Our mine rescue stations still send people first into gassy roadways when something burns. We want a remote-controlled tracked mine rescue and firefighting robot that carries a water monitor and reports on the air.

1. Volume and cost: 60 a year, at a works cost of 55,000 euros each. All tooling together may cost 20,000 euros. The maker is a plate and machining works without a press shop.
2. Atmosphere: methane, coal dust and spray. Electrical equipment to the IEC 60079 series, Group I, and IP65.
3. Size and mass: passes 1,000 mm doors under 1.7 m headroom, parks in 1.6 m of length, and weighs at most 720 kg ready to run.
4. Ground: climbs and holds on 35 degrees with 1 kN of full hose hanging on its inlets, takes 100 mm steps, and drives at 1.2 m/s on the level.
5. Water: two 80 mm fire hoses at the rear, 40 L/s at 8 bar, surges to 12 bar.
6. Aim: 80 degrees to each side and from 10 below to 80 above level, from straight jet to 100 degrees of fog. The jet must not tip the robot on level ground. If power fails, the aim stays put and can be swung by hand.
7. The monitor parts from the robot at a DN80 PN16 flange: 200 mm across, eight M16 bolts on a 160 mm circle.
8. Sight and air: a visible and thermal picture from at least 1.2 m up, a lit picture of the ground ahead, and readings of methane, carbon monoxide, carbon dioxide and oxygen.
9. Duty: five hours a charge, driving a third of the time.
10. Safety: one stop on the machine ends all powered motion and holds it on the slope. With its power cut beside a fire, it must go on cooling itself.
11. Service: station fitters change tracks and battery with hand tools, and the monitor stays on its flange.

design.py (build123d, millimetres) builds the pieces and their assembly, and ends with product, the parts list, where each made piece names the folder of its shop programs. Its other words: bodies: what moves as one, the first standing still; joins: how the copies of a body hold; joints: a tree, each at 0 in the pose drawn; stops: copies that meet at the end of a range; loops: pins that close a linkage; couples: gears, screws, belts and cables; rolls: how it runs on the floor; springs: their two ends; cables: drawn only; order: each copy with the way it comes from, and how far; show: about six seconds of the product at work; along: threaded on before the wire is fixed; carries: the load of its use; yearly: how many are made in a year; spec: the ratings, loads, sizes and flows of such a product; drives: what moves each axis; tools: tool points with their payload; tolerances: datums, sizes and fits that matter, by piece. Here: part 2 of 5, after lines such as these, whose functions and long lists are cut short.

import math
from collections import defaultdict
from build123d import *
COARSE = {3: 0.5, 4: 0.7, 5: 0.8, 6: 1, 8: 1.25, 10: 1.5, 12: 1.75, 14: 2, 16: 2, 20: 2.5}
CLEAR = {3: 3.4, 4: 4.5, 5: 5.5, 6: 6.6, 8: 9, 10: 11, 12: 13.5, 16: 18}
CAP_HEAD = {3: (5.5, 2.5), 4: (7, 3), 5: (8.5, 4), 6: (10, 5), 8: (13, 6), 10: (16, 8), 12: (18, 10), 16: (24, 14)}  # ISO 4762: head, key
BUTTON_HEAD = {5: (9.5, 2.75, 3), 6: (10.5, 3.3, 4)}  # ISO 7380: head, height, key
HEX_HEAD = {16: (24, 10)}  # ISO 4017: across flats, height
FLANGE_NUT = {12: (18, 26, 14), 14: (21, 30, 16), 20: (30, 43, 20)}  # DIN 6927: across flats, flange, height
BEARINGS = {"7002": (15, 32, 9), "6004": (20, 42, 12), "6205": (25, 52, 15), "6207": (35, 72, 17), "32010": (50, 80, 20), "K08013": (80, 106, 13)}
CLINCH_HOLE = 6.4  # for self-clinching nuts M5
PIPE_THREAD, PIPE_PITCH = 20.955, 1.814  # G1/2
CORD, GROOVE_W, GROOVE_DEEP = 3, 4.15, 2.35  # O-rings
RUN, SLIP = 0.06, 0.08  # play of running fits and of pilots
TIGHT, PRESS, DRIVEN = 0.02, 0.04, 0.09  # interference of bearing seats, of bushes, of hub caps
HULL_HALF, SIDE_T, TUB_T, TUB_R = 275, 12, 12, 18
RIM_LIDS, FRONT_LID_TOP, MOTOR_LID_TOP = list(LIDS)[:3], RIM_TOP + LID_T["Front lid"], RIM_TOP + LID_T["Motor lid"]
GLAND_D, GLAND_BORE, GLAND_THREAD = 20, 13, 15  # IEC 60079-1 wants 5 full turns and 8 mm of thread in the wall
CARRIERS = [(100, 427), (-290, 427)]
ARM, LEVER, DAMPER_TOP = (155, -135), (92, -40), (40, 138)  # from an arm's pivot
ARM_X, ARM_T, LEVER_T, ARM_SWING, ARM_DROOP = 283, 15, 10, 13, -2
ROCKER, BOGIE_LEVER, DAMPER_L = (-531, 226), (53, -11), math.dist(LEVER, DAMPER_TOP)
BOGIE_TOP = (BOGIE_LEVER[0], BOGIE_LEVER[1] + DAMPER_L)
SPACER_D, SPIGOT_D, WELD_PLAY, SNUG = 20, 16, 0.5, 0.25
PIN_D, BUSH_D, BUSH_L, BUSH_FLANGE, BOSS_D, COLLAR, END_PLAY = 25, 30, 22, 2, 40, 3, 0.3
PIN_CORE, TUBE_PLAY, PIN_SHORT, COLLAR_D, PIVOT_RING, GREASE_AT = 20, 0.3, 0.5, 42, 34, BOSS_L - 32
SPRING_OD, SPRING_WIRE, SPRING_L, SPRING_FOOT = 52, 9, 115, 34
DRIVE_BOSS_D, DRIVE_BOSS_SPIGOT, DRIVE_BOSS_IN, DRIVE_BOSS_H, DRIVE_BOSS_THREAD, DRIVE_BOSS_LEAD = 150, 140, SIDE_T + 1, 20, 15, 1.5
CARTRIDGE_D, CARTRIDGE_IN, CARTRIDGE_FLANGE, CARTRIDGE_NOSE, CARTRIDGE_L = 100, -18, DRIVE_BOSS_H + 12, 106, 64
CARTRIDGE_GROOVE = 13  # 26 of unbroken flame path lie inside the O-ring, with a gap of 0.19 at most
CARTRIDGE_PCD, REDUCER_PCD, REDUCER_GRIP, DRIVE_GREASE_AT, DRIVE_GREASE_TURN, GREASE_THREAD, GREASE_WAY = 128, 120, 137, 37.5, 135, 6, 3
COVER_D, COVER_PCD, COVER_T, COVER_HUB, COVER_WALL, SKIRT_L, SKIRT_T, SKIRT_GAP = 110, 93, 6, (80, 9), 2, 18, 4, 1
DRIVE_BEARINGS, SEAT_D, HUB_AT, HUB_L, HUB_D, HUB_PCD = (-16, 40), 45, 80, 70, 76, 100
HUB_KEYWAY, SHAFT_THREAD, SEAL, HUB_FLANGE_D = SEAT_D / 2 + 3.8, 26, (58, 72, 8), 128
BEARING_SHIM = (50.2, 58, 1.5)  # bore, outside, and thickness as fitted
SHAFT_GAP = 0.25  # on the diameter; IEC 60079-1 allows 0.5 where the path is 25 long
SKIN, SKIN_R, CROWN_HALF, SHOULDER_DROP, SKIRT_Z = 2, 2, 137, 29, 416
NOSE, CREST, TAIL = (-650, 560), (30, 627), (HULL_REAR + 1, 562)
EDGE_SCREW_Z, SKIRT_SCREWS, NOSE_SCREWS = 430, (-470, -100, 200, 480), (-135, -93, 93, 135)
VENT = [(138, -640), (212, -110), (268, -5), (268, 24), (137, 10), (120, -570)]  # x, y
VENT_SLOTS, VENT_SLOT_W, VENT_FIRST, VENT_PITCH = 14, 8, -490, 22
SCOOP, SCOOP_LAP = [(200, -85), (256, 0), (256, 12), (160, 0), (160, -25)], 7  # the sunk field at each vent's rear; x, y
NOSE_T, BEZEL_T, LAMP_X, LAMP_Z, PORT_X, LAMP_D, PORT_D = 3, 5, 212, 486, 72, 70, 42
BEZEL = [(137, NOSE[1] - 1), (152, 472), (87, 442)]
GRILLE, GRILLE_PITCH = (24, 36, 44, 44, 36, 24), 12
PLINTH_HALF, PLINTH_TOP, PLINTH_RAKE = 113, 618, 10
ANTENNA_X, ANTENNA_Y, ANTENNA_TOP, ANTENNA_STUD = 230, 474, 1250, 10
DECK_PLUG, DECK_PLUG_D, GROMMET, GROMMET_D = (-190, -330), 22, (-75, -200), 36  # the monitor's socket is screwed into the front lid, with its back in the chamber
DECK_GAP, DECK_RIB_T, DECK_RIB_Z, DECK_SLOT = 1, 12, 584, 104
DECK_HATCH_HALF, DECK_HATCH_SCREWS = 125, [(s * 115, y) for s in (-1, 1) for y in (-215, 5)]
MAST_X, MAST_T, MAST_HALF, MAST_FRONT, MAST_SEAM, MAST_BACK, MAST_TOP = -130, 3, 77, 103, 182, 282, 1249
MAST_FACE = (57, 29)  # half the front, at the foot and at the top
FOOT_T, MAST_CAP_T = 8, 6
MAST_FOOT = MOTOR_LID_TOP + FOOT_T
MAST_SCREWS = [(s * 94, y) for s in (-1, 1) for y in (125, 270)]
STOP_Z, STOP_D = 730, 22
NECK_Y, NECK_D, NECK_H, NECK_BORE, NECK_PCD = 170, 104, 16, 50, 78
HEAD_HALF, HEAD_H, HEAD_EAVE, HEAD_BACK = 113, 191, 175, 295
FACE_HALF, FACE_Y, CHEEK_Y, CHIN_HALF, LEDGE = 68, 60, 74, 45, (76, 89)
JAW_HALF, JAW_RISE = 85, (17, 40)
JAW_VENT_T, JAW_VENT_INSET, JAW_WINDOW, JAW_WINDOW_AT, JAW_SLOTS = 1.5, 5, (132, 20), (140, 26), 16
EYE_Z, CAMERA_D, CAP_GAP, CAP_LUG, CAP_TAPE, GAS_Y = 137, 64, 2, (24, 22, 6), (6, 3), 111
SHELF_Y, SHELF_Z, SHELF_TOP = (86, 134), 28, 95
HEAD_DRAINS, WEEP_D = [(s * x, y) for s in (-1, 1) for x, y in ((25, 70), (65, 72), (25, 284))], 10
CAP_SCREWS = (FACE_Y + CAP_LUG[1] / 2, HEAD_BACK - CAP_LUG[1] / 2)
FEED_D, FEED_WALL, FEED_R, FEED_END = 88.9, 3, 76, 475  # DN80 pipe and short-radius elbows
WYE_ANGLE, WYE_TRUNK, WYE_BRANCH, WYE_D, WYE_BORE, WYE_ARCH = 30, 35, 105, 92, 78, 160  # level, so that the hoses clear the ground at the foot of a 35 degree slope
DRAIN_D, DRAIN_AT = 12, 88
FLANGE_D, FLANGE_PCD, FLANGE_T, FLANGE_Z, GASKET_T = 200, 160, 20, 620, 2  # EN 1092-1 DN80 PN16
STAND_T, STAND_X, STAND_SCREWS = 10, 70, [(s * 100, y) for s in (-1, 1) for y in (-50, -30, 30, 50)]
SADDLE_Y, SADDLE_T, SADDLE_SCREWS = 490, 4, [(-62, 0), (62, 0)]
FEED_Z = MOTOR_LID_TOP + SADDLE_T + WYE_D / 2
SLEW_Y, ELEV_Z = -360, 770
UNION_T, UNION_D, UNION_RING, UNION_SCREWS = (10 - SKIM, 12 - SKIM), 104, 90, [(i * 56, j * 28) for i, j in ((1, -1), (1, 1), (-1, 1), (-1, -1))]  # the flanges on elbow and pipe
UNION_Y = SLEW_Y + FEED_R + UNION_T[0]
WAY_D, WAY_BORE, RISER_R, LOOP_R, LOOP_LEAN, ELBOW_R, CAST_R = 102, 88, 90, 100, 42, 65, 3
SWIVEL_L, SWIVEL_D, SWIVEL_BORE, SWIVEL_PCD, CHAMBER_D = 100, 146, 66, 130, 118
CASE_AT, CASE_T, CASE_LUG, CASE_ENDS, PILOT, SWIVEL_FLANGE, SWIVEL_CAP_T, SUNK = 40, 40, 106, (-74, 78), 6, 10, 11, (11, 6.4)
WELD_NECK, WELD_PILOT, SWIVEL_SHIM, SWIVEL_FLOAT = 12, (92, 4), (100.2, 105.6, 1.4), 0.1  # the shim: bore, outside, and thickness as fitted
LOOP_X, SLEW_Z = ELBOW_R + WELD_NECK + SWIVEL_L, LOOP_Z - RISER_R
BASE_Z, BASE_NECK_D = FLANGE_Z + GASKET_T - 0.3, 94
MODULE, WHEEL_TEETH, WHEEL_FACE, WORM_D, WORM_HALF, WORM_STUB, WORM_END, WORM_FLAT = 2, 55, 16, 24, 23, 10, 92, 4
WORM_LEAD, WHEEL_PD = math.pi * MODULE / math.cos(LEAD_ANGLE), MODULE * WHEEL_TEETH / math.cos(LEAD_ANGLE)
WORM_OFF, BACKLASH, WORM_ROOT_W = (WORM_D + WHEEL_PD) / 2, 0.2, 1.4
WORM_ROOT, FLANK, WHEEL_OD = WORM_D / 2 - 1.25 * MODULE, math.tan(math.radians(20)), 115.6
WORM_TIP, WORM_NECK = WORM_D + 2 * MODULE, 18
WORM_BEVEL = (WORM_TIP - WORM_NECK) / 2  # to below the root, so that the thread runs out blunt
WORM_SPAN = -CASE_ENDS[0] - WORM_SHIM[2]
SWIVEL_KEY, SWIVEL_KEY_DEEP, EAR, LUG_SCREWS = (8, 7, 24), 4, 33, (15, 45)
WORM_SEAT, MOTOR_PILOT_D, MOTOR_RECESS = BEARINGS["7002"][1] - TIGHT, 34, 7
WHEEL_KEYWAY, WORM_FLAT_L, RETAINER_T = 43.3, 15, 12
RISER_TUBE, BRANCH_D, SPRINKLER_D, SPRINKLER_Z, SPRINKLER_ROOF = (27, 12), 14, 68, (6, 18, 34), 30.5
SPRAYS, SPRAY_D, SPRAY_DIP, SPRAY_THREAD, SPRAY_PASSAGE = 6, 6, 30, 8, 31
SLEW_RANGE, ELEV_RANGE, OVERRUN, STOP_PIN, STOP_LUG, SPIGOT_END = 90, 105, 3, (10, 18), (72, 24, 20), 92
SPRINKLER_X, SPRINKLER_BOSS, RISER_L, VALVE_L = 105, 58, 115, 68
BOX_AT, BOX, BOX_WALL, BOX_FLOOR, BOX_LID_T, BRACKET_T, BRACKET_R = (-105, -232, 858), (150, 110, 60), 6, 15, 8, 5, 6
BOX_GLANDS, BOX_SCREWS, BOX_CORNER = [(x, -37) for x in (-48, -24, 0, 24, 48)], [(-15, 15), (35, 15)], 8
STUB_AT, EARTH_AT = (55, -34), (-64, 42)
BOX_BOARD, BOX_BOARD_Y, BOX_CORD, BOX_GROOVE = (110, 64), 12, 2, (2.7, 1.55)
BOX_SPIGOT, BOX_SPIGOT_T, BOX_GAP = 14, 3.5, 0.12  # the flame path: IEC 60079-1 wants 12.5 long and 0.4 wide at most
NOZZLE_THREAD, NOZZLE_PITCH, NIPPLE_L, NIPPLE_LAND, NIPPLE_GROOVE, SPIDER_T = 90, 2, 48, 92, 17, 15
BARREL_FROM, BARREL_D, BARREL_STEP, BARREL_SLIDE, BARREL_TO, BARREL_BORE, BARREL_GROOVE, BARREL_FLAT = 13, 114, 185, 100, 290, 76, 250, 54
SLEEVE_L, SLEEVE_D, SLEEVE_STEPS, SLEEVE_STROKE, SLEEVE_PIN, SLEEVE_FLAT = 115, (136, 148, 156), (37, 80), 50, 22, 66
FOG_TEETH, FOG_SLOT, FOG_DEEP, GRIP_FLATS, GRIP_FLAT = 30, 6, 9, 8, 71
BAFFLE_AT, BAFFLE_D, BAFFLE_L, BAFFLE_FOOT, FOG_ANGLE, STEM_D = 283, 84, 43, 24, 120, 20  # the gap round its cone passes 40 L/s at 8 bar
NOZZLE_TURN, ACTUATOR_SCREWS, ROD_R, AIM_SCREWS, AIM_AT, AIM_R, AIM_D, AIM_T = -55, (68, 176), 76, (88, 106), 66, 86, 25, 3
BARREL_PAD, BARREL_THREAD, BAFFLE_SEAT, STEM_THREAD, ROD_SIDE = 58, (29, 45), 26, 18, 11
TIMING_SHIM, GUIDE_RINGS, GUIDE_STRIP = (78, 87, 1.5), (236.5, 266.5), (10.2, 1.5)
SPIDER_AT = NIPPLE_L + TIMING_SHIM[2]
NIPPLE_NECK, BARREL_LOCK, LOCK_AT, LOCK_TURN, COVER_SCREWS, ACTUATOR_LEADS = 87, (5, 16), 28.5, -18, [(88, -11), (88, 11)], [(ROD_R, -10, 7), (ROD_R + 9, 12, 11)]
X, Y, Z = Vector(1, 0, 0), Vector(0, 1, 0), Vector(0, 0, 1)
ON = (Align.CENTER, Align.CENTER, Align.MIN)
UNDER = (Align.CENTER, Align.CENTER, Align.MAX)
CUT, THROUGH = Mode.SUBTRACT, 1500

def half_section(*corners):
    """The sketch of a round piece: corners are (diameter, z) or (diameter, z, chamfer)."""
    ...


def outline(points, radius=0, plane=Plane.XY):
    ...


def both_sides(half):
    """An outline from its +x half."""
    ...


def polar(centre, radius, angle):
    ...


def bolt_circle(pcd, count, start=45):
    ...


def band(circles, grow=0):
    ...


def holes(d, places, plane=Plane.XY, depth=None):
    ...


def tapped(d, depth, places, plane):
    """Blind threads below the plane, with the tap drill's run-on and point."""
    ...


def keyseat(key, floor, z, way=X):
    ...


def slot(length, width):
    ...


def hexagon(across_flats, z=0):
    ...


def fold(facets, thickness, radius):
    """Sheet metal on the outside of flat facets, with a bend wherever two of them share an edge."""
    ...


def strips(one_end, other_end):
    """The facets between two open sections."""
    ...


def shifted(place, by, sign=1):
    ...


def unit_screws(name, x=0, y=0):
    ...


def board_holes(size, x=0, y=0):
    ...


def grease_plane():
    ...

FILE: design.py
def make_bearing_cartridge():
    """Two tapered roller bearings stand back to back, with a cylindrical flame path between them. Grease enters outside that path."""
    d, seat, width = BEARINGS["32010"]
    gap, seat, pilot, (inner, outer) = d + SHAFT_GAP, seat - TIGHT, CARTRIDGE_D - SLIP, DRIVE_BEARINGS
    with BuildPart() as cartridge:
        revolve(half_section((seat, CARTRIDGE_IN, 0.8), (pilot, CARTRIDGE_IN, 1), *ring_groove(pilot, CARTRIDGE_GROOVE), (pilot, DRIVE_BOSS_H), (DRIVE_BOSS_D, DRIVE_BOSS_H, 0.5), (DRIVE_BOSS_D, CARTRIDGE_FLANGE, 1),
                             (CARTRIDGE_NOSE, CARTRIDGE_FLANGE), (CARTRIDGE_NOSE, CARTRIDGE_L, 0.5), (seat, CARTRIDGE_L, 0.8), (seat, outer), (70, outer), (70, outer - 5), (gap, outer - 5, 0.5),
                             (gap, inner + width + 3, 0.5), (70, inner + width + 3), (70, inner + width), (seat, inner + width)), Axis.Z)
        holes(CLEAR[10], bolt_circle(CARTRIDGE_PCD, 4, 0))
        tapped(6, 12, bolt_circle(COVER_PCD, 4, 0), Plane.XY.offset(CARTRIDGE_L))
        tapped(6, GREASE_THREAD, [(0, 0)], grease_plane())
        holes(GREASE_WAY, [(0, 0)], grease_plane(), 20)
    return cartridge.part


SHIM_AT = DRIVE_BEARINGS[1] + BEARINGS["32010"][2]
SEAL_SLEEVE_AT = SHIM_AT + BEARING_SHIM[2]


def make_seal_sleeve():
    """The lip's track: hardened to 55 HRC and plunge-ground. The hub holds it and the shim against the outer bearing."""
    bore, length = BEARINGS["32010"][0] + RUN, HUB_AT - SEAL_SLEEVE_AT
    with BuildPart() as sleeve:
        revolve(half_section((bore, 0, 0.5), (SEAL[0], 0), (SEAL[0], length, 1), (bore, length, 0.5)), Axis.Z)
    return sleeve.part


def make_seal_cover():
    """The lip seal is pressed in from behind; the V-ring runs on its front."""
    pilot, nose, (hub, front) = BEARINGS["32010"][1] - SLIP, SEAL_SLEEVE_AT - CARTRIDGE_L, COVER_HUB
    with BuildPart() as cover:
        revolve(half_section((SEAL[1], nose, 0.6), (pilot, nose, 0.6), (pilot, 0), (COVER_D, 0, 0.5), (COVER_D, COVER_T, 0.5), (hub, COVER_T), (hub, front, 0.5),
                             (SEAL[0] + 2, front), (SEAL[0] + 2, front - COVER_WALL), (SEAL[1], front - COVER_WALL)), Axis.Z)
        holes(CLEAR[6], bolt_circle(COVER_PCD, 4, 0))
    return cover.part


# ================================================================ Deck and nose

def deck_z(x, y):
    """The deck's underside."""
    end = NOSE if y < CREST[0] else TAIL
    return CREST[1] + (end[1] - CREST[1]) * (y - CREST[0]) / (end[0] - CREST[0]) - SHOULDER_DROP * max(abs(x) - CROWN_HALF, 0) / (HULL_HALF - CROWN_HALF)


def deck_plane(x, y):
    at = Vector(x, y, deck_z(x, y))
    across, along = Vector(x + 1, y, deck_z(x + 1, y)) - at, Vector(x, y + 1, deck_z(x, y + 1)) - at
    return Plane(at, x_dir=across, z_dir=across.cross(along))


CROWN, SHOULDERS = deck_plane(0, SLEW_Y), {side: deck_plane(side * 200, SLEW_Y) for side in (-1, 1)}


def plumbed(points, plane):
    """Points of the plan, dropped on a sloping plane, in that plane's coordinates."""
    return [tuple(plane.to_local_coords(Vector(x, y, (plane.origin - Vector(x, y)).dot(plane.z_dir) / plane.z_dir.Z)))[:2] for x, y in points]


def deck_section(station):
    y, z = station
    return both_sides([(HULL_HALF, y, SKIRT_Z), (HULL_HALF, y, z - SHOULDER_DROP), (CROWN_HALF, y, z)])


def deck(front, back):
    with BuildPart() as cover:
        fold(strips(deck_section(front), deck_section(back)), SKIN, SKIN_R)
        holes(7.5, [(y, EDGE_SCREW_Z) for y in SKIRT_SCREWS if front[0] < y < back[0]], Plane.YZ)
        with BuildSketch(Plane.YZ):
            with Locations(*[(y, z - 15) for y, z in CARRIERS]):
                SlotCenterToCenter(30, 42, rotation=90)  # round the carrier axles
        extrude(amount=2 * HULL_HALF, both=True, mode=CUT)
    return cover.part


def vent_span(side, y, grow=0):
    """The ends of a louvre slot, on the shoulder's plane."""
    (x0, y0), (x1, y1) = VENT[:2]
    return plumbed([(side * (CROWN_HALF + 13 - grow), y), (side * (x0 + (x1 - x0) * (y - y0) / (y1 - y0) - 8 + grow), y)], SHOULDERS[side])


def vent_slots(side):
    with BuildSketch(SHOULDERS[side]) as sketch:
        for k in range(VENT_SLOTS):
            inner, outer = vent_span(side, VENT_FIRST + k * VENT_PITCH)
            with Locations(((inner[0] + outer[0]) / 2, inner[1])):
                SlotCenterToCenter(math.dist(inner, outer), VENT_SLOT_W)
    return sketch.sketch


def vent_window(side):
    front, back = (vent_span(side, VENT_FIRST + k * VENT_PITCH, VENT_SLOT_W / 2) for k in (-0.5, VENT_SLOTS - 0.5))
    return outline([*front, *reversed(back)], plane=SHOULDERS[side])


def scoop(side):
    return outline(plumbed([(side * x, y) for x, y in SCOOP], SHOULDERS[side]), 4, SHOULDERS[side])


def make_scoop_floor():
    """Bonded under the deck, it closes a vent's sunk field."""
    with BuildPart() as floor:
        with BuildSketch():
            add(outline(plumbed(SCOOP, SHOULDERS[1])))
            offset(amount=SCOOP_LAP)
        extrude(amount=SKIN)
    return floor.part


def make_front_deck():
    """With its hatch off, it lifts a little and draws forward from under the monitor."""
    with BuildPart() as cover:
        add(deck(NOSE, CREST))
        with BuildSketch(CROWN):
            SlotCenterPoint((0, -SLEW_Y), (0, 0), 2 * DECK_SLOT)
        extrude(amount=10, both=True, mode=CUT)
        holes(CLINCH_HOLE, plumbed(DECK_HATCH_SCREWS, CROWN), CROWN, 10)
        for side in (-1, 1):
            extrude(vent_window(side), 5, both=True, mode=CUT)
            extrude(scoop(side), 5, both=True, mode=CUT)
    return cover.part


def make_deck_hatch():
    """It covers the front deck's slot behind the monitor."""
    length = plumbed([(0, CREST[0] - DECK_GAP)], CROWN)[0][1]
    with BuildPart() as cover:
        extrude(outline(both_sides([(DECK_HATCH_HALF, DECK_GAP), (DECK_HATCH_HALF, length)]), 4), SKIN, dir=Z)
        Hole(DECK_SLOT)
        holes(CLEAR[5] + 0.5, plumbed(DECK_HATCH_SCREWS, CROWN))
        holes(GROMMET_D, plumbed([GROMMET], CROWN))
    return cover.part


def mast_cut(corners, radius=0):
    """A prism through the rear deck; x counts from the mast's middle."""
    middle = (MAST_FRONT + MAST_BACK) / 2
    crease = Plane((-CROWN_HALF, middle, deck_z(CROWN_HALF, middle)), z_dir=deck_plane(0, middle).z_dir + deck_plane(-200, middle).z_dir)
    return Solid.extrude(outline(plumbed([(MAST_X + x, y) for x, y in corners], crease), radius, crease.offset(-30)).face(), crease.z_dir * 60)


def rear_station(y):
    return y, deck_z(0, y)


def make_rear_deck():
    """With the whips screwed off their bases, it lifts and draws back off the mast."""
    half, back = MAST_HALF + MAST_T + 2, MAST_BACK + MAST_T + 2
    with BuildPart() as cover:
        add(deck(rear_station(CREST[0] + DECK_GAP), TAIL))
        add(mast_cut(both_sides([(half, 0), (half, back)]), 4), mode=CUT)
        for side in (-1, 1):
            holes(22, [(0, 0)], deck_plane(side * ANTENNA_X, ANTENNA_Y), 10)
    return cover.part


def make_deck_tongue():
    """Welded to the mast, it fills the rear deck's slot ahead of it."""
    corners = mast_plan(deck_z(HULL_HALF, MAST_FRONT), MAST_T + 0.3)[1:3]
    with BuildPart() as tongue:
        fold(strips(*[deck_section(rear_station(y))[2:5] for y in (CREST[0] + DECK_GAP, MAST_SEAM)]), SKIN, SKIN_R)
        add(mast_cut(both_sides([(corners[0][0], 0), *corners])), mode=Mode.INTERSECT)
    return tongue.part


def make_deck_rib():
    """Under the front deck's rear edge, on each side of its slot: the rear deck lies on it."""
    (_, top), end = rear_station(CREST[0] + DECK_RIB_T / 2), HULL_HALF - 0.2
    with BuildPart() as rib:
        extrude(outline([(DECK_SLOT, top - 16), (end - 40, DECK_RIB_Z), (end, DECK_RIB_Z), (end, top - SHOULDER_DROP), (CROWN_HALF, top), (DECK_SLOT, top)], 3), DECK_RIB_T / 2, both=True)
    return rib.part


def shoulder_vent(side):
    plane = SHOULDERS[side].offset(SKIN)
    with BuildPart() as vent:
        extrude(outline(plumbed([(side * x, y) for x, y in VENT], plane), 1.5, plane), SKIN, dir=plane.z_dir)
        extrude(vent_slots(side), 10, both=True, mode=CUT)
        extrude(scoop(side), 10, both=True, mode=CUT)
    return vent.part


def make_right_vent():
    return shoulder_vent(-1)


def make_left_vent():
    return mirror(make_right_vent(), Plane.YZ)


def end_panel(station, less=0):
    return outline([(x - math.copysign(less, x), z - less * (z > SKIRT_Z)) for x, _, z in deck_section(station)], 2)


def make_tail_panel():
    with BuildPart() as panel:
        with BuildSketch():
            add(end_panel(TAIL, -1))
            with Locations((0, SKIRT_Z)):
                RectangleRounded(WYE_ARCH, 2 * (FEED_Z - SKIRT_Z) + WYE_D, WYE_D / 2, mode=CUT)
        extrude(amount=SKIN, dir=Z)
    return panel.part


def nose_ports():
    with BuildSketch() as sketch:
        with Locations(*both_sides([(PORT_X, LAMP_Z)])):
            Circle(PORT_D / 2 + 0.25)
        for k, length in enumerate(GRILLE):
            with Locations(((k - (len(GRILLE) - 1) / 2) * GRILLE_PITCH, LAMP_Z)):
                SlotOverall(length, 6, rotation=90)
    return sketch.sketch


def make_nose_panel():
    with BuildPart() as panel:
        extrude(end_panel(NOSE, 0.6), NOSE_T, dir=Z)
        extrude(nose_ports(), NOSE_T, mode=CUT)
        holes(LAMP_D + 0.5, both_sides([(LAMP_X, LAMP_Z)]))
        holes(CLEAR[6], [(x, EDGE_SCREW_Z) for x in NOSE_SCREWS])
    return panel.part


def make_nose_bezel():
    with BuildPart() as bezel:
        extrude(outline(both_sides(BEZEL), 3), BEZEL_T, dir=Z)
        extrude(nose_ports(), BEZEL_T, mode=CUT)
    return bezel.part


def plinth_half(s, sheets):
    """s is -1 ahead of the monitor and 1 behind it; it stands on so many sheets."""
    half, seam, end, foot = PLINTH_HALF, DECK_GAP * (s > 0), s * PLINTH_HALF, s * (PLINTH_HALF + PLINTH_RAKE)
    low = {y: deck_z(0, SLEW_Y + y) + sheets * (SKIN + 0.02) for y in (seam, foot)}
    with BuildPart() as plinth:
        top = both_sides([(half, seam, PLINTH_TOP), (half, end, PLINTH_TOP)])
        wall = both_sides([(half, end, PLINTH_TOP), (half - 0.3, foot, low[foot])])
        sides = [[(x, seam, PLINTH_TOP), (x, end, PLINTH_TOP), (x, foot, low[foot]), (x, seam, low[seam])] for x in (-half, half)]
        fold([top, wall, *sides], SKIN, SKIN_R)
        holes(FLANGE_D + 6, [(0, 0)])
    return plinth.part


def make_plinth():
    return plinth_half(-1, 1)


def make_plinth_back():
    return plinth_half(1, 2)


# ================================================================ Mast and head

def mast_plan(z, grow=0, back=MAST_BACK):
    face = MAST_FACE[0] + (MAST_FACE[1] - MAST_FACE[0]) * (z - MAST_FOOT) / (MAST_TOP - MAST_FOOT)
    mitre = grow * math.tan(math.pi / 8)
    return both_sides([(MAST_HALF + grow, back + grow), (MAST_HALF + grow, MAST_FRONT + MAST_HALF - face - mitre), (face + mitre, MAST_FRONT - grow)])


def make_mast_front():
    with BuildPart() as shell:
        fold(strips(*[[(x, y, z) for x, y in mast_plan(z, back=MAST_SEAM)] for z in (MAST_FOOT, MAST_TOP)]), MAST_T, MAST_T)
        with BuildSketch(Plane.XZ.offset(-MAST_FRONT)):
            with Locations((0, STOP_Z)):
                Circle(STOP_D / 2 + 0.25)
            with Locations((0, MAST_TOP - 25)), GridLocations(0, 13, 1, 3):
                SlotOverall(34, 6)
        extrude(amount=MAST_T, mode=CUT)
    return shell.part


def make_mast_back():
    section = both_sides([(MAST_HALF, MAST_SEAM), (MAST_HALF, MAST_BACK)])
    with BuildPart() as shell:
        fold(strips(*[[(x, y, z) for x, y in section] for z in (MAST_FOOT, MAST_TOP)]), MAST_T, MAST_T)
        with BuildSketch(Plane.YZ):
            with Locations((238, MAST_TOP - 52)), GridLocations(0, 13, 1, 6):
                SlotOverall(44, 6)
            with Locations((201, 1108)):
                Circle(4)  # pressure port
        extrude(amount=2 * MAST_HALF, both=True, mode=CUT)
    return shell.part


def make_mast_foot():
    with BuildPart() as foot:
        extrude(outline(both_sides([(106, MAST_FRONT - 14), (106, MAST_BACK + 14)]), 8), FOOT_T, dir=Z)
        extrude(outline(mast_plan(MAST_FOOT, -8), 8), FOOT_T, dir=Z, mode=CUT)
        holes(CLEAR[8], MAST_SCREWS)
        with Locations((0, MAST_BACK)):
            Box(WEEP_D, 40, FOOT_T, align=ON, mode=CUT)  # drains the mast
    return foot.part


def make_mast_cap():
    with BuildPart() as cap:
        extrude(outline(mast_plan(MAST_TOP, MAST_T), 2 * MAST_T), MAST_CAP_T, dir=Z)
        holes(GLAND_D, [(0, NECK_Y)])
        holes(6, neck_screws())
        holes(7, [(0, NECK_Y + NECK_BORE / 2 - 5)])  # drains the neck
    return cap.part


def neck_screws():
    return [(x, NECK_Y + y) for x, y in bolt_circle(NECK_PCD, 4)]


def make_neck():
    with BuildPart() as neck:
        revolve(half_section((NECK_BORE, 0, 1), (NECK_D, 0, 1), (NECK_D, NECK_H, 1), (NECK_BORE, NECK_H, 1)), Axis.Z)
        holes(CLEAR[6], bolt_circle(NECK_PCD, 4))
    return neck.part


def cheek(x, z):
    """A point of the head's raked cheek."""
    return x, FACE_Y + (CHEEK_Y - FACE_Y) * (x - FACE_HALF) / (HEAD_HALF - FACE_HALF), z


def with_mirrored(*facets):
    return [*facets, *[[(-x, y, z) for x, y, z in facet] for facet in facets]]


def jaw():
    """The facet between the head's floor and its side, which widens toward the back."""
    a, b, c = Vector(cheek(JAW_HALF, 0)), Vector(cheek(HEAD_HALF, JAW_RISE[0])), Vector(HEAD_HALF, HEAD_BACK, JAW_RISE[1])
    normal = (b - a).cross(c - a)
    return [tuple(a), tuple(b), tuple(c), (a.X - normal.Y * (HEAD_BACK - a.Y) / normal.X, HEAD_BACK, 0)]


def jaw_plane():
    a, b, _, d = map(Vector, jaw())
    return Plane(a, x_dir=d - a, z_dir=(d - a).cross(b - a))


def facing_pair(plane, thickness):
    """A flat plate's place on the left side, and its place on the right, where it is turned over."""
    flip = lambda v: Vector(-v.X, v.Y, v.Z)
    return plane, Plane(flip(plane.origin + plane.z_dir * thickness), x_dir=flip(plane.x_dir), z_dir=-flip(plane.z_dir))


def make_jaw_vent():
    """The air that has passed the gas sensor leaves downward through it."""
    with BuildPart() as vent:
        with BuildSketch() as plan:
            add(outline([tuple(jaw_plane().to_local_coords(Vector(p)))[:2] for p in reversed(jaw())]))
            offset(amount=-JAW_VENT_INSET, kind=Kind.INTERSECTION)
            fillet(plan.vertices(), 3)
            with Locations(JAW_WINDOW_AT), GridLocations(8, 0, JAW_SLOTS, 1):
                SlotOverall(JAW_WINDOW[1], 3, rotation=90, mode=CUT)
        extrude(amount=JAW_VENT_T)
    return vent.part


def make_head_shell():
    a, b, c, d = jaw()
    with BuildPart() as shell:
        fold([both_sides([cheek(CHIN_HALF, 0), a, d]), *with_mirrored([a, b, c, d], [b, c, (HEAD_HALF, HEAD_BACK, HEAD_EAVE), cheek(HEAD_HALF, HEAD_EAVE)])], SKIN, SKIN_R)
        holes(NECK_BORE, [(0, NECK_Y)])
        holes(CLEAR[6], neck_screws())
        holes(WEEP_D, HEAD_DRAINS)
        with BuildSketch(*facing_pair(jaw_plane(), SKIN)):
            with Locations(JAW_WINDOW_AT):
                RectangleRounded(*JAW_WINDOW, 3)
        extrude(amount=SKIN, mode=CUT)
    return shell.part


def make_sensor_shelf():
    """Its upright stops the spray that comes through the chin. The water runs off under it to the drains, and the air passes over and under it to the gas sensor."""
    section = [(SHELF_Y[0], SHELF_TOP), (SHELF_Y[0], SHELF_Z), (SHELF_Y[1], SHELF_Z)]
    with BuildPart() as shelf:
        fold(strips(*[[(s * (HEAD_HALF - 0.2), y, z) for y, z in section] for s in (-1, 1)]), SKIN, SKIN_R)
        holes(CLINCH_HOLE, unit_screws("Gas sensor", 0, GAS_Y))
    return shelf.part


def make_head_face():
    crease = [cheek(FACE_HALF, LEDGE[1]), cheek(FACE_HALF, HEAD_H)]
    with BuildPart() as face:
        fold([both_sides(crease), *with_mirrored([*crease, cheek(HEAD_HALF, HEAD_EAVE), cheek(HEAD_HALF, LEDGE[1])])], SKIN, SKIN_R)
        holes(CAMERA_D + 0.5, [(0, EYE_Z)], Plane.XZ)
    return face.part


def make_head_chin():
    crease = [cheek(CHIN_HALF, 0), cheek(CHIN_HALF, LEDGE[0])]
    with BuildPart() as chin:
        fold([both_sides(crease), *with_mirrored([*crease, cheek(FACE_HALF, LEDGE[1]), cheek(HEAD_HALF, LEDGE[1]), cheek(HEAD_HALF, JAW_RISE[0]), cheek(JAW_HALF, 0)])], SKIN, SKIN_R)
        x, y, z = cheek(80, 46)
        for s in (-1, 1):
            along = Vector(s * (HEAD_HALF - FACE_HALF), CHEEK_Y - FACE_Y)
            with Locations(Plane((s * x, y, z), x_dir=along, z_dir=along.cross(Z))), GridLocations(10, 10, 5, 6):
                Hole(2.5, 2 * SKIN)  # air for the gas sensors
    return chin.part


def make_head_ledge():
    face = Face(Wire.make_polygon(both_sides([cheek(CHIN_HALF, LEDGE[0] + 0.3), cheek(FACE_HALF - 1.5, LEDGE[1] - 1.6)])))
    with BuildPart() as ledge:
        extrude(face, SKIN)
    return ledge.part


def make_head_back():
    with BuildPart() as back:
        extrude(outline(both_sides([(jaw()[3][0], -1), (HEAD_HALF + 1, JAW_RISE[1] - 1), (HEAD_HALF + 1, HEAD_EAVE - 0.5), (FACE_HALF, HEAD_H)]), 2), SKIN, dir=Z)
    return back.part


def make_head_cap():
    top, eave = HEAD_H + CAP_GAP, HEAD_EAVE + CAP_GAP
    with BuildPart() as cap:
        fold(strips(both_sides([(HEAD_HALF + SKIN, CHEEK_Y - SKIN, eave), (FACE_HALF, FACE_Y - SKIN, top)]), both_sides([(HEAD_HALF + SKIN, HEAD_BACK + SKIN, eave), (FACE_HALF, HEAD_BACK + SKIN, top)])), SKIN, SKIN_R)
        holes(6, [(0, y) for y in CAP_SCREWS])
    return cap.part


def make_cap_lug():
    with BuildPart() as lug:
        Box(*CAP_LUG, align=UNDER)
        Hole(5 / 2)
    return lug.part


# ================================================================ Feed pipe

def make_feed_pipe():
    with BuildPart() as pipe:
        Cylinder(FEED_D / 2, FEED_END - UNION_Y - UNION_T[1], align=ON)
        Hole(FEED_D / 2 - FEED_WALL)
    return pipe.part


def union_flange(thickness, screw_hole):
    """Here the pipe parts from the monitor's stand, so that it lifts off the battery's and the motors' lids."""
    ears, waist = [(p, 11) for p in UNION_SCREWS], ((0, 0), UNION_D / 2)
    with BuildPart() as flange:
        extrude(band([*ears[:2], waist, *ears[2:], waist]), thickness, dir=Z)
        Hole(FEED_D / 2 - FEED_WALL)
        holes(screw_hole, UNION_SCREWS)
    return flange.part


def make_elbow_flange():
    return union_flange(UNION_T[0], 8)


def make_pipe_flange():
    outside = UNION_RING + 2 * CORD
    with BuildPart() as flange:
        add(union_flange(UNION_T[1], CLEAR[8]))
        add(make_ring(outside - 2 * GROOVE_W, outside, GROOVE_DEEP), mode=CUT)
    return flange.part


def make_feed_flange():
    bore, neck = FEED_D - 2 * FEED_WALL, FEED_Z + FEED_R - FLANGE_Z
    with BuildPart() as flange:
        revolve(half_section((bore, neck), (FEED_D + 1, neck), (104, -FLANGE_T), (FLANGE_D, -FLANGE_T, 1), (FLANGE_D, 0, 1), (bore, 0, 1)), Axis.Z)
        holes(16, bolt_circle(FLANGE_PCD, 8, 22.5))
    return flange.part


def make_stand_foot():
    with BuildPart() as foot:
        with BuildSketch():
            RectangleRounded(230, 124, 10)
            with Locations((0, 30)):
                RectangleRounded(90, 120, 20, mode=CUT)  # round the elbow
        extrude(amount=STAND_T)
        holes(7, STAND_SCREWS)
    return foot.part


def make_stand_cheek():
    height = FLANGE_Z - FLANGE_T - FRONT_LID_TOP - STAND_T
    with BuildPart() as cheek_plate:
        extrude(outline(both_sides([(55, 0), (55, height)])), STAND_T, dir=Z)
        holes(60, [(0, height / 2)])
    return cheek_plate.part


def make_pipe_saddle():
    with BuildPart() as saddle:
        with BuildSketch():
            RectangleRounded(156, 50, 8)
        extrude(amount=SADDLE_T)
        holes(10, SADDLE_SCREWS)
    return saddle.part


def wye_mouths():
    return [Pos(0, WYE_TRUNK) * Rot(0, 0, s * WYE_ANGLE) * Rot(-90, 0, 0) for s in (-1, 1)]


def drain_place():
    return wye_mouths()[0] * Pos(0, WYE_D / 2 - 2, DRAIN_AT) * Rot(-90, 0, 0)


def wye(d, past=0, crotch=0):
    with BuildPart() as fork:
        with Locations(Pos(0, -past) * Rot(-90, 0, 0)):
            Cylinder(d / 2, WYE_TRUNK + past + d / 4, align=ON)
        with Locations(*wye_mouths()):
            Cylinder(d / 2 - 2, WYE_BRANCH + past, align=ON)
        if crotch:
            fillet(fork.edges().filter_by(GeomType.ELLIPSE).filter_by(lambda e: abs(e.center().X) < 0.1), crotch)
    return fork.part


def make_inlet_wye():
    with BuildPart() as fork:
        add(wye(WYE_D, crotch=CAST_R))
        add(wye(WYE_BORE, 1), mode=CUT)
        holes(DRAIN_D, [(0, 0)], Plane(drain_place()), 12)
    return fork.part


# ================================================================ Monitor

def pipe_bend(d, radius, angle, straight=0, bore=0):
    """Starts at the origin along +y and turns toward +x."""
    with BuildPart() as bend:
        with BuildSketch(Plane.XZ) as mouth:
            Circle(d / 2)
            if bore:
                Circle(bore / 2, mode=CUT)
        turning = Axis((radius, 0, 0), -Z)
        revolve(axis=turning, revolution_arc=angle)
        if straight:
            extrude(mouth.sketch.rotate(turning, angle), -straight)
    return bend.part


def riser_with_boss(bore=0):
    with BuildPart() as riser:
        add(pipe_bend(WAY_D, RISER_R, 90, LOOP_X - RISER_R, bore))
        with Locations(Pos(SPRINKLER_X, RISER_R + WAY_BORE / 2 + 1) * Rot(-90, 0, 0)):
            Cone(21, 18, SPRINKLER_BOSS - WAY_BORE / 2 - 1, align=ON)
        fillet([e for f in riser.faces().filter_by(GeomType.CONE) for e in f.edges().filter_by(GeomType.BSPLINE)], CAST_R)
    return riser.part


def make_riser_bend():
    with BuildPart() as bend:
        add(riser_with_boss(WAY_BORE))
        holes(BRANCH_D, [(SPRINKLER_X, 0)], Plane.XZ.offset(-RISER_R - SPRINKLER_BOSS), 25)
    return bend.part


def make_return_bend():
    return pipe_bend(WAY_D, LOOP_R, 180, bore=WAY_BORE)


def make_outlet_elbow():
    with BuildPart() as elbow:
        add(pipe_bend(WAY_D, ELBOW_R, 90, bore=WAY_BORE))
        holes(WELD_PILOT[0], [(0, 0)], Plane.XZ, WELD_PILOT[1])
    return elbow.part


def make_base_flange():
    with BuildPart() as flange:
        revolve(half_section((80, 0, 1), (FLANGE_D, 0, 1), (FLANGE_D, FLANGE_T, 3), (80, FLANGE_T)), Axis.Z)
        holes(CLEAR[16], bolt_circle(FLANGE_PCD, 8, 22.5))
    return flange.part


SWIVEL_SHAFT, SWIVEL_RING, SWIVEL_RACE = BEARINGS["K08013"]
SWIVEL_SEAT, SEAL_BORE, SEAL_LAND = SWIVEL_RING - TIGHT, SWIVEL_SHAFT + 0.2, (8, 28)
SWIVEL_BEARINGS = (CASE_AT + PILOT - SWIVEL_RACE, CASE_AT + CASE_T - PILOT)
CASE_MID, SWIVEL_GROOVE, CIRCLIP = CASE_AT + CASE_T / 2, 17, (76.5, 90, 2.5)
SOCKET_SEAT, SOCKET_FLOOR, SPIGOT_SHOULDER = SWIVEL_RING + 0.02, SWIVEL_BEARINGS[0] - SWIVEL_SHIM[2] - SWIVEL_FLOAT, SWIVEL_BEARINGS[1] + SWIVEL_RACE
SPIGOT_TIP, SPIGOT_SEAT, SPIGOT_COLLAR, CLIP_GROOVE, SOCKET_RELIEF = 11, SWIVEL_SHAFT + 0.012, 85, 2.65, SOCKET_FLOOR + 3  # the seat is k6


def make_swivel_socket():
    """It slides over its bearing, and a shim under that ring sets the float of the pair."""
    step, end = CASE_AT - SWIVEL_FLANGE, CASE_AT + PILOT
    with BuildPart() as socket:
        revolve(half_section((WAY_BORE, 0), (WAY_D, 0), (WAY_D, 14), (114, 14, 3), (114, step), (SWIVEL_D, step, 2), (SWIVEL_D, CASE_AT), (CHAMBER_D - SLIP, CASE_AT), (CHAMBER_D - SLIP, end, 0.6), (SOCKET_SEAT, end, 0.6),
                             (SOCKET_SEAT, SOCKET_RELIEF), (SWIVEL_RING + 0.5, SOCKET_RELIEF), (SWIVEL_RING + 0.5, SOCKET_FLOOR), (100, SOCKET_FLOOR),
                             (100, SEAL_LAND[1]), (SEAL_BORE, SEAL_LAND[1], 1.5), (SEAL_BORE, SEAL_LAND[0])), Axis.Z)
        holes(CLEAR[6], bolt_circle(SWIVEL_PCD, 4))
    return socket.part


def make_swivel_cap():
    floor = SWIVEL_RACE - PILOT
    with BuildPart() as cap:
        revolve(half_section((SWIVEL_SEAT, -PILOT, 0.6), (CHAMBER_D - SLIP, -PILOT, 0.6), (CHAMBER_D - SLIP, 0), (SWIVEL_D, 0), (SWIVEL_D, SWIVEL_CAP_T, 1), (94, SWIVEL_CAP_T), (94, floor), (SWIVEL_SEAT, floor)), Axis.Z)
        holes(SUNK[0], bolt_circle(SWIVEL_PCD, 4), Plane.XY.offset(SWIVEL_CAP_T), SUNK[1])  # the stop lugs pass over the screws
        holes(CLEAR[6], bolt_circle(SWIVEL_PCD, 4))
        holes(STOP_PIN[0] - TIGHT, [(-SWIVEL_PCD / 2, 0)])
    return cap.part


LUG_AT = CASE_AT + CASE_T + SWIVEL_CAP_T + 1


def lug_on(d, thickness):
    with BuildPart() as lug:
        Box(*STOP_LUG[:2], thickness, align=(Align.MIN, Align.CENTER, Align.MIN))
        Hole(d / 2)
    return lug.part


def make_stop_lug():
    return lug_on(BASE_NECK_D, STOP_LUG[2])


def make_elevation_lug():
    return lug_on(WAY_D, SWIVEL_L - LUG_AT)


def ring_groove(d, z):
    return (d, z), (d - 2 * GROOVE_DEEP, z), (d - 2 * GROOVE_DEEP, z + GROOVE_W), (d, z + GROOVE_W)


def spigot_with(*root):
    """Its seat and shoulder are ground, and its keyseat is cut, once all is welded to its root."""
    d, clip = SPIGOT_SEAT, SWIVEL_BEARINGS[0]
    with BuildPart() as spigot:
        revolve(half_section((SWIVEL_BORE, SPIGOT_TIP, 2), (d, SPIGOT_TIP, 1), *ring_groove(d, SWIVEL_GROOVE), (d, clip - CLIP_GROOVE), (CIRCLIP[0], clip - CLIP_GROOVE), (CIRCLIP[0], clip), (d, clip),
                             (d, SPIGOT_SHOULDER), (SPIGOT_COLLAR, SPIGOT_SHOULDER), (SPIGOT_COLLAR, LUG_AT - 3), (SPIGOT_END, LUG_AT), *root), Axis.Z)
        keyseat(SWIVEL_KEY, d / 2 - SWIVEL_KEY_DEEP, CASE_MID)
    return spigot.part


def make_base_neck():
    """The slew swivel's spigot is turned on it, so that its only seam lies at the flange."""
    foot = SLEW_Z - BASE_Z - FLANGE_T
    return spigot_with((BASE_NECK_D, LUG_AT), (BASE_NECK_D, foot), (80, foot), (SWIVEL_BORE, SWIVEL_L + 10))


def make_swivel_spigot():
    """A bevelled weld neck keeps the seam clear of the stop lugs, and its pilot centres it in the elbow and backs the root."""
    seam, pilot = SWIVEL_L + WELD_NECK, WELD_PILOT[0] - SNUG
    end = seam + WELD_PILOT[1]
    return spigot_with((WAY_D, LUG_AT), (WAY_D, seam - 6), (pilot + 2, seam), (pilot, seam), (pilot, end - 0.5, 0.5), (84, end - 0.5), (SWIVEL_BORE, LUG_AT))

def make_gear_case():
    with BuildPart() as case:
        low, high = CASE_ENDS[0] + 2, CASE_ENDS[1] - 2
        extrude(band([((0, 0), SWIVEL_D / 2), *[(corner, 2) for corner in ((26, low), (CASE_LUG - 2, low), (CASE_LUG - 2, high), (26, high))]]), CASE_T / 2, both=True)
        Hole(CHAMBER_D / 2)
        chamfer(case.edges().filter_by(GeomType.CIRCLE).filter_by(lambda e: abs(e.radius - CHAMBER_D / 2) < 0.01), 0.6)
        for s in (-1, 1):
            tapped(6, 13, bolt_circle(SWIVEL_PCD, 4), Plane((0, 0, s * CASE_T / 2), z_dir=s * Z))
        holes(WORM_SEAT, [(WORM_OFF, 0)], Plane.XZ)
        holes(MOTOR_PILOT_D, [(WORM_OFF, 0)], Plane.XZ.offset(-CASE_ENDS[1]), MOTOR_RECESS)
        for y in CASE_ENDS:
            tapped(5, 12, both_sides([(EAR, 0)]), Plane((WORM_OFF, y, 0), x_dir=X, z_dir=Y * y))
        tapped(5, 10, [(y, 0) for y in LUG_SCREWS], Plane.YZ.offset(CASE_LUG))
    return case.part


WORM_SHOULDER = WORM_SPAN - BEARINGS["7002"][2]


def worm_blank():
    journal = BEARINGS["7002"][0] + 0.011  # k6
    half = [(WORM_TIP, WORM_HALF - WORM_BEVEL), (WORM_NECK, WORM_HALF), (WORM_NECK, WORM_SHOULDER), (journal, WORM_SHOULDER), (journal, WORM_SPAN, 0.5), (WORM_STUB - SLIP, WORM_SPAN), (WORM_STUB - SLIP, WORM_END, 0.5), (0, WORM_END)]
    with BuildPart() as blank:
        revolve(half_section(*[(c[0], -c[1], *c[2:]) for c in reversed(half)], *half), Axis.Z)
    return blank.part


def make_worm():
    root, top, turns = WORM_ROOT, WORM_D / 2 + MODULE + 0.3, 4
    wide = WORM_ROOT_W / 2 + (top - root) * FLANK
    gap = Face(Wire.make_polygon([(root, 0, -WORM_ROOT_W / 2), (top, 0, -wide), (top, 0, wide), (root, 0, WORM_ROOT_W / 2)]))
    groove = Solid.sweep(gap, Edge.make_helix(WORM_LEAD, WORM_LEAD, WORM_D / 2), is_frenet=True)
    with BuildPart() as worm:
        add(worm_blank(), rotation=(0, 0, 90))
        for k in range(-turns, turns):
            with Locations((0, 0, k * WORM_LEAD)):
                add(groove, mode=CUT, clean=False)
        with Locations(*[(WORM_FLAT + 2, 0, s * WORM_END) for s in (-1, 1)]):
            Box(4, WORM_STUB, 2 * WORM_FLAT_L, mode=CUT)  # flats for the gearmotor and for an emergency crank
    return worm.part


def wheel_flank(z, side):
    """Root, middle and tip, as (radius, angle), of the flank that rolls on the worm's section at z."""
    pitch, reach, rise = WHEEL_PD / 2, math.hypot(WORM_D / 2, z), WORM_LEAD / math.tau
    pressure = math.atan(FLANK * WORM_D / 2 / reach - side * rise * z / reach ** 2)
    on_pitch = rise * math.atan(2 * z / WORM_D) + side * ((WORM_ROOT_W - BACKLASH) / 2 + (reach - WORM_ROOT) * FLANK)
    root, throat = (WORM_OFF - math.sqrt(r * r - z * z) for r in (WORM_D / 2 + 1.25 * MODULE, WORM_D / 2 - MODULE))
    tip, involute = min(throat, WHEEL_OD / 2), lambda a: math.tan(a) - a
    return [(r, on_pitch / pitch + side * (involute(pressure) - involute(math.acos(pitch * math.cos(pressure) / r)))) for r in (root, (root + tip) / 2, tip)]


def wheel_teeth(z):
    flanks = [[polar((0, 0), r, angle + math.tau * k / WHEEL_TEETH) for r, angle in wheel_flank(z, s)][::-s] for k in range(WHEEL_TEETH) for s in (-1, 1)]
    edges = [e for a, b in zip(flanks, flanks[1:] + flanks[:1]) for e in (Edge.make_three_point_arc(*a), Edge.make_line(a[2], b[0]))]
    return Pos(0, 0, z) * Face(Wire(edges))


def make_worm_wheel():
    """Throated, so that its teeth touch the worm along lines."""
    end, face = CASE_T / 2 - PILOT, WHEEL_FACE / 2
    half = [(94, end - 1), (86, end - 1), (86, end), (0, end)]
    with BuildPart() as gear:
        loft([wheel_teeth(k * face / 2) for k in range(-2, 3)])
        revolve(half_section(*[(d, -z) for d, z in reversed(half)], *half), Axis.Z)
        Hole((SWIVEL_SHAFT + SLIP) / 2)
        Box(WHEEL_KEYWAY, SWIVEL_KEY[0], CASE_T, align=(Align.MIN, Align.CENTER, Align.CENTER), mode=CUT)
    return gear.part


def make_worm_retainer():
    with BuildPart() as retainer:
        with BuildSketch():
            RectangleRounded(2 * EAR + 11, CASE_T - 2, 6)
        extrude(amount=RETAINER_T)
        Hole(11)
        holes(CLEAR[5], both_sides([(EAR, 0)]))
    return retainer.part


def make_sprinkler_riser():
    d, bore = RISER_TUBE
    with BuildPart() as riser:
        revolve(half_section((bore, 0), (d, 0), (d, RISER_L, 0.5), (18, RISER_L), (18, RISER_L + 3), (PIPE_THREAD, RISER_L + 3), (PIPE_THREAD, RISER_L + 14, 1.3), (bore, RISER_L + 14)), Axis.Z)
    return riser.part


SPRAY_BEVEL = (SPRINKLER_Z[1] - SPRINKLER_Z[0]) * math.tan(math.radians(SPRAY_DIP))


def spray_places():
    """On the head's lower bevel: the cones reach from straight down to over the sensor head."""
    seat = Pos((SPRINKLER_D - SPRAY_BEVEL) / 2, 0, sum(SPRINKLER_Z[:2]) / 2) * Rot(0, 90 + SPRAY_DIP, 0)
    return [Rot(0, 0, 360 * k / SPRAYS) * seat for k in range(SPRAYS)]


def sprinkler_blank():
    bore, (foot, brim, top) = RISER_TUBE[1], SPRINKLER_Z
    with BuildPart() as head:
        revolve(half_section((bore, -14), (PIPE_THREAD, -14, 1.3), (PIPE_THREAD, -3), (18, -3), (18, 0), (40, 0), (44, foot), (SPRINKLER_D - 2 * SPRAY_BEVEL, foot), (SPRINKLER_D, brim), (SPRINKLER_D, top, 2),
                             (0, top), (0, SPRINKLER_ROOF), (bore, SPRINKLER_ROOF)), Axis.Z)
    return head.part


def make_sprinkler_head():
    with BuildPart() as head:
        add(sprinkler_blank())
        with Locations(*spray_places()):
            Hole(SPRAY_D / 2, SPRAY_THREAD)
            Hole((SPRAY_D - COARSE[SPRAY_D]) / 2, SPRAY_PASSAGE)
    return head.part


def box_corners():
    return [(i * (BOX[0] / 2 - BOX_CORNER), j * (BOX[1] / 2 - BOX_CORNER)) for i in (-1, 1) for j in (-1, 1)]


def box_room(out=0):
    x, y, post = BOX[0] / 2 - BOX_WALL + out, BOX[1] / 2 - BOX_WALL + out, 16 + out * (2 - math.sqrt(2))
    return outline(both_sides([(x - post, -y), (x, post - y), (x, y - post), (x - post, y)]), 10 + out)


def box_seal_line(grow=0):
    return box_room(BOX_WALL / 2 + grow)


def make_junction_box():
    with BuildPart() as box:
        with BuildSketch():
            RectangleRounded(BOX[0], BOX[1], BOX_CORNER)
        extrude(amount=BOX[2])
        extrude(Pos(0, 0, BOX_FLOOR) * box_room(), BOX[2], dir=Z, mode=CUT)
        extrude(Pos(0, 0, BOX[2]) * (box_seal_line(BOX_GROOVE[0] / 2) - box_seal_line(-BOX_GROOVE[0] / 2)), BOX_GROOVE[1], dir=-Z, mode=CUT)
        tapped(5, 10, box_corners(), Plane.XY.offset(BOX[2]))
        tapped(5, 7.5, [EARTH_AT], Plane.XZ.offset(BOX[1] / 2))
        holes(16, BOX_GLANDS)
        tapped(6, 9, [(x, -y) for x, y in BOX_SCREWS], Plane((0, 0, 0), x_dir=X, z_dir=-Z))
        tapped(3, 7, board_holes(BOX_BOARD, 0, BOX_BOARD_Y), Plane.XY.offset(BOX_FLOOR))
    return box.part


def make_junction_lid():
    with BuildPart() as cover:
        with BuildSketch():
            RectangleRounded(BOX[0], BOX[1], BOX_CORNER)
        extrude(amount=BOX_LID_T)
        extrude(box_room(-BOX_GAP) - box_room(-BOX_SPIGOT_T), BOX_SPIGOT, dir=-Z)
        holes(CLEAR[5], box_corners())
        holes(6, [STUB_AT])
    return cover.part


def make_box_bracket():
    """From the slew gear case's lug to the junction box's floor."""
    y, low, high = SLEW_Y + CASE_LUG + BRACKET_T, SLEW_Z - CASE_MID - 16, BOX_AT[2] - BRACKET_T
    knee = [(BOX_AT[0] - 35, y, high), (BOX_AT[0] + 60, y, high)]
    with BuildPart() as bracket:
        upright = [*knee, (knee[1][0], y, high - 28), (-2, y, low + 32), (-2, y, low), (-66, y, low), (knee[0][0], y, high - 28)]
        fold([upright, [*knee, *[(x, y + 52, high) for x, _, _ in reversed(knee)]]], BRACKET_T, BRACKET_R)
        holes(CLEAR[5], [(-x, SLEW_Z - CASE_MID) for x in LUG_SCREWS], Plane.XZ.offset(-y), 10)
        holes(7, [shifted(BOX_AT, p) for p in BOX_SCREWS], Plane.XY.offset(high), 10)
    return bracket.part


# ================================================================ Nozzle

def make_nozzle_nipple():
    land = NIPPLE_LAND - 0.2
    with BuildPart() as nipple:
        revolve(half_section((WAY_BORE, 0), (WAY_D, 0), (WAY_D, BARREL_FROM - 1, 0.5), (land, BARREL_FROM - 1), *ring_groove(land, NIPPLE_GROOVE), (land, 26), (NIPPLE_NECK, 26), (NIPPLE_NECK, 31),
                             (NOZZLE_THREAD, 31), (NOZZLE_THREAD, NIPPLE_L, 1.5), (BARREL_BORE, NIPPLE_L), (BARREL_BORE, 14)), Axis.Z)
    return nipple.part


def lock_plane(radius):
    way = X.rotate(Axis.Z, LOCK_TURN)
    return Plane(way * radius + Z * LOCK_AT, x_dir=Z, z_dir=way)


def make_nozzle_barrel():
    shoulder, slide, (width, thickness) = SPIDER_AT + SPIDER_T, BARREL_SLIDE - 0.25, GUIDE_STRIP
    rear, front = ([(slide, z), (BARREL_SLIDE - 2 * thickness, z), (BARREL_SLIDE - 2 * thickness, z + width), (slide, z + width)] for z in GUIDE_RINGS)
    with BuildPart() as barrel:
        revolve(half_section((NIPPLE_LAND, BARREL_FROM, 1.5), (BARREL_D, BARREL_FROM, 3), (BARREL_D, BARREL_STEP, 1), (slide, BARREL_STEP), *rear, *ring_groove(slide, BARREL_GROOVE), *front,
                             (slide, BARREL_TO, 1.5), (BARREL_BORE, BARREL_TO), (BARREL_BORE, shoulder), (87, shoulder), (87, NIPPLE_L + 3), (91, NIPPLE_L + 3), (91, BARREL_THREAD[1]),
                             (NOZZLE_THREAD, BARREL_THREAD[1]), (NOZZLE_THREAD, BARREL_THREAD[0]), (NIPPLE_LAND, 28)), Axis.Z)
        for way, screws in ((X, AIM_SCREWS), (-Y, ACTUATOR_SCREWS)):
            pad = Plane(way * BARREL_FLAT, x_dir=Z, z_dir=way)
            with Locations(pad.location * Pos(BARREL_PAD, 0)):
                Box(BARREL_STEP, BARREL_D, 10, align=(Align.MIN, Align.CENTER, Align.MIN), mode=CUT)
            tapped(5, 9, [(z, 0) for z in screws], pad)
        holes(BARREL_LOCK[0], [(0, 0)], lock_plane(BARREL_D / 2), 16)
    return barrel.part


def sleeve_blank():
    (waist, grip, crown), (low, high) = SLEEVE_D, SLEEVE_STEPS
    with BuildPart() as sleeve:
        revolve(half_section((BARREL_SLIDE, 0, 1.5), (waist, 0, 4), (waist, low - 6), (grip, low), (grip, high), (crown, high, 2), (crown, SLEEVE_L, 2), (crown - 18, SLEEVE_L), (crown - 18, SLEEVE_L - FOG_DEEP - 1), (BARREL_SLIDE, 92)), Axis.Z)
    return sleeve.part


def make_nozzle_sleeve():
    crown, (low, high) = SLEEVE_D[2], SLEEVE_STEPS
    with BuildPart() as sleeve:
        add(sleeve_blank())
        with Locations((0, 0, SLEEVE_L)), PolarLocations(crown / 2 - 4, FOG_TEETH):
            Box(16, FOG_SLOT, FOG_DEEP, align=UNDER, mode=CUT)
        with Locations((0, 0, low - 7)), PolarLocations(GRIP_FLAT + 5, GRIP_FLATS):
            Box(10, 50, high - low + 3, align=ON, mode=CUT)
        pad = Plane(-Y * SLEEVE_FLAT, x_dir=Z, z_dir=-Y)
        with Locations(pad):
            Box(2 * (SLEEVE_PIN + 9), 60, 10, align=ON, mode=CUT)
        tapped(6, 10, [(SLEEVE_PIN, 0)], pad)
    return sleeve.part


def make_baffle_spider():
    with BuildPart() as spider:
        with BuildSketch():
            Circle(43.25)
            Circle(BARREL_BORE / 2 - 1, mode=CUT)
            Circle(STEM_D / 2 + 2)
            with PolarLocations(24, 3):
                Rectangle(32, 9)
        extrude(amount=SPIDER_T)
        Hole(10.5 / 2)
    return spider.part


STEM_L = BAFFLE_AT - SPIDER_AT - SPIDER_T


def make_baffle_stem():
    with BuildPart() as stem:
        Cylinder(STEM_D / 2, STEM_L, align=ON)
        tapped(10, STEM_THREAD, [(0, 0)], Plane.XY.offset(STEM_L))
        tapped(10, STEM_THREAD, [(0, 0)], Plane((0, 0, 0), z_dir=-Z))
    return stem.part


def make_baffle():
    cone = (BAFFLE_D - BAFFLE_FOOT) / 2 / math.tan(math.radians(FOG_ANGLE / 2))
    with BuildPart() as baffle:
        revolve(half_section((10.5, 0), (BAFFLE_FOOT, 0), (BAFFLE_D, cone), (BAFFLE_D, BAFFLE_L, 2), (20, BAFFLE_L, 0.5), (20, BAFFLE_SEAT), (10.5, BAFFLE_SEAT)), Axis.Z)
    return baffle.part


def make_camera_bracket():
    x, z = BARREL_FLAT + AIM_T, AIM_AT + AIM_T
    with BuildPart() as bracket:
        fold(strips(*[[(x, y, AIM_SCREWS[1] + 9), (x, y, z), (AIM_R + 18, y, z)] for y in (-17, 17)]), AIM_T, AIM_T + 1)
        holes(AIM_D + 0.5, [(AIM_R, 0)])
        holes(CLEAR[5], [(0, z) for z in AIM_SCREWS], Plane.YZ)
    return bracket.part


# ================================================================ Bought parts

def make_cap_screw(d, length):
    head, key = CAP_HEAD[d]
    with BuildPart() as screw:
        revolve(half_section((0, -length), (d, -length, min(0.12 * d, 0.6)), (d, 0), (head, 0), (head, d, d / 10), (0, d)), Axis.Z)
        extrude(hexagon(key, d), -0.55 * d, mode=CUT)
    return screw.part


def make_button_screw(d, length):
    head, height, key = BUTTON_HEAD[d]
    with BuildPart() as screw:
        revolve(half_section((0, -length), (d, -length, 0.6), (d, 0), (head, 0), (head, 0.15 * height), (0.9 * head, 0.4 * height), (key + 1, height), (0, height)), Axis.Z)
        extrude(hexagon(key, height), -0.6 * height, mode=CUT)
    return screw.part


def make_set_screw(d, length):
    with BuildPart() as screw:
        revolve(half_section((0, -length), (d, -length, 0.15 * d), (d, 0, 0.4), (0, 0)), Axis.Z)
        extrude(hexagon(d / 2), -0.6 * d, mode=CUT)
    return screw.part


def make_hex_bolt(d, length):
    with BuildPart() as bolt:
        revolve(half_section((0, -length), (d, -length, 0.6), (d, 0), (0, 0)), Axis.Z)
        extrude(hexagon(HEX_HEAD[d][0]), HEX_HEAD[d][1])
    return bolt.part


def make_flange_nut(d):
    across_flats, flange, height = FLANGE_NUT[d]
    with BuildPart() as nut:
        extrude(hexagon(across_flats), height)
        Cylinder(flange / 2, 2.5, align=ON)
        Hole(d / 2)
    return nut.part


def make_nut(d, across_flats, height):
    with BuildPart() as nut:
        extrude(hexagon(across_flats), height)
        Hole(d / 2)
    return nut.part


def make_ring(bore, outside, width):
    with BuildPart() as ring:
        Cylinder(outside / 2, width, align=ON)
        Hole(bore / 2)
    return ring.part


def race_line(number, gap=0):
    """Where a bearing's rings part."""
    d, outside, width = BEARINGS[number]
    race = d + 0.32 * (outside - d) + gap
    balls = [(race, width / 2 - 3), (race + 6, width / 2), (race, width / 2 + 3)] if number == "K08013" else []
    return [(race, 0), *balls, (race, width)]


def make_inner_ring(number):
    d, _, width = BEARINGS[number]
    with BuildPart() as ring:
        revolve(half_section((d, 0, 0.4), *race_line(number), (d, width, 0.4)), Axis.Z)
    return ring.part


def make_outer_ring(number):
    _, outside, width = BEARINGS[number]
    with BuildPart() as ring:
        revolve(half_section((outside, 0, 0.4), (outside, width, 0.4), *reversed(race_line(number, 0.1))), Axis.Z)
    return ring.part


def make_o_ring(bore):
    with BuildPart() as ring:
        Torus((bore + CORD) / 2, CORD / 2)
    return ring.part


def make_v_ring():
    """Its back lies on z = 0, and its lip presses on the seal cover."""
    bore, body, reach = SEAL[0] - 0.4, SEAL[0] + 10, HUB_AT - CARTRIDGE_L - COVER_HUB[1] + 0.3
    with BuildPart() as ring:
        revolve(half_section((bore, 0), (body, 0), (body, -4), (bore + 4, -4), (body + 6, 1 - reach), (body + 5, -reach), (bore, -5)), Axis.Z)
    return ring.part


def make_cord(line, d=CORD):
    path = line.wire()
    with BuildPart() as cord:
        with BuildSketch(Plane(path @ 0, z_dir=path % 0)):
            Circle(d / 2)
        sweep(path=path)
    return cord.part


def make_key(size):
    with BuildPart() as key:
        extrude(slot(size[2], size[0]), size[1])
    return key.part


def make_pivot_bush():
    with BuildPart() as bush:
        revolve(half_section((PIN_D, -BUSH_FLANGE, 0.5), (PIVOT_RING, -BUSH_FLANGE), (PIVOT_RING, 0), (BUSH_D + PRESS, 0), (BUSH_D + PRESS, BUSH_L, 0.5), (PIN_D, BUSH_L, 0.5)), Axis.Z)
    return bush.part


def make_grease_nipple():
    """Its head leans toward +x."""
    head = Solid.revolve(half_section((0, 0), (5, 0), (5, 8), (6.5, 9), (6.5, 12, 1.2), (0, 12)), 360, Axis.Z)
    with BuildPart() as nipple:
        extrude(hexagon(9), 10)
        Cylinder(3, 5, align=UNDER)
        with Locations(Pos(0, 0, 7) * Rot(0, 45, 0)):
            add(head)
    return nipple.part


DAMPER_DROOP, DAMPER_STROKE = (DAMPER_L - math.dist(tuple(Vector(LEVER).rotate(Axis.Z, angle))[:2], DAMPER_TOP) for angle in (ARM_DROOP, ARM_SWING))
BUMPER = SPRING_FOOT + 14


def bogie_swing(stroke):
    lever, top = math.hypot(*BOGIE_LEVER), math.hypot(*BOGIE_TOP)
    drawn, swung = (math.acos((lever ** 2 + top ** 2 - length ** 2) / (2 * lever * top)) for length in (DAMPER_L, DAMPER_L - stroke))
    return math.degrees(drawn - swung)
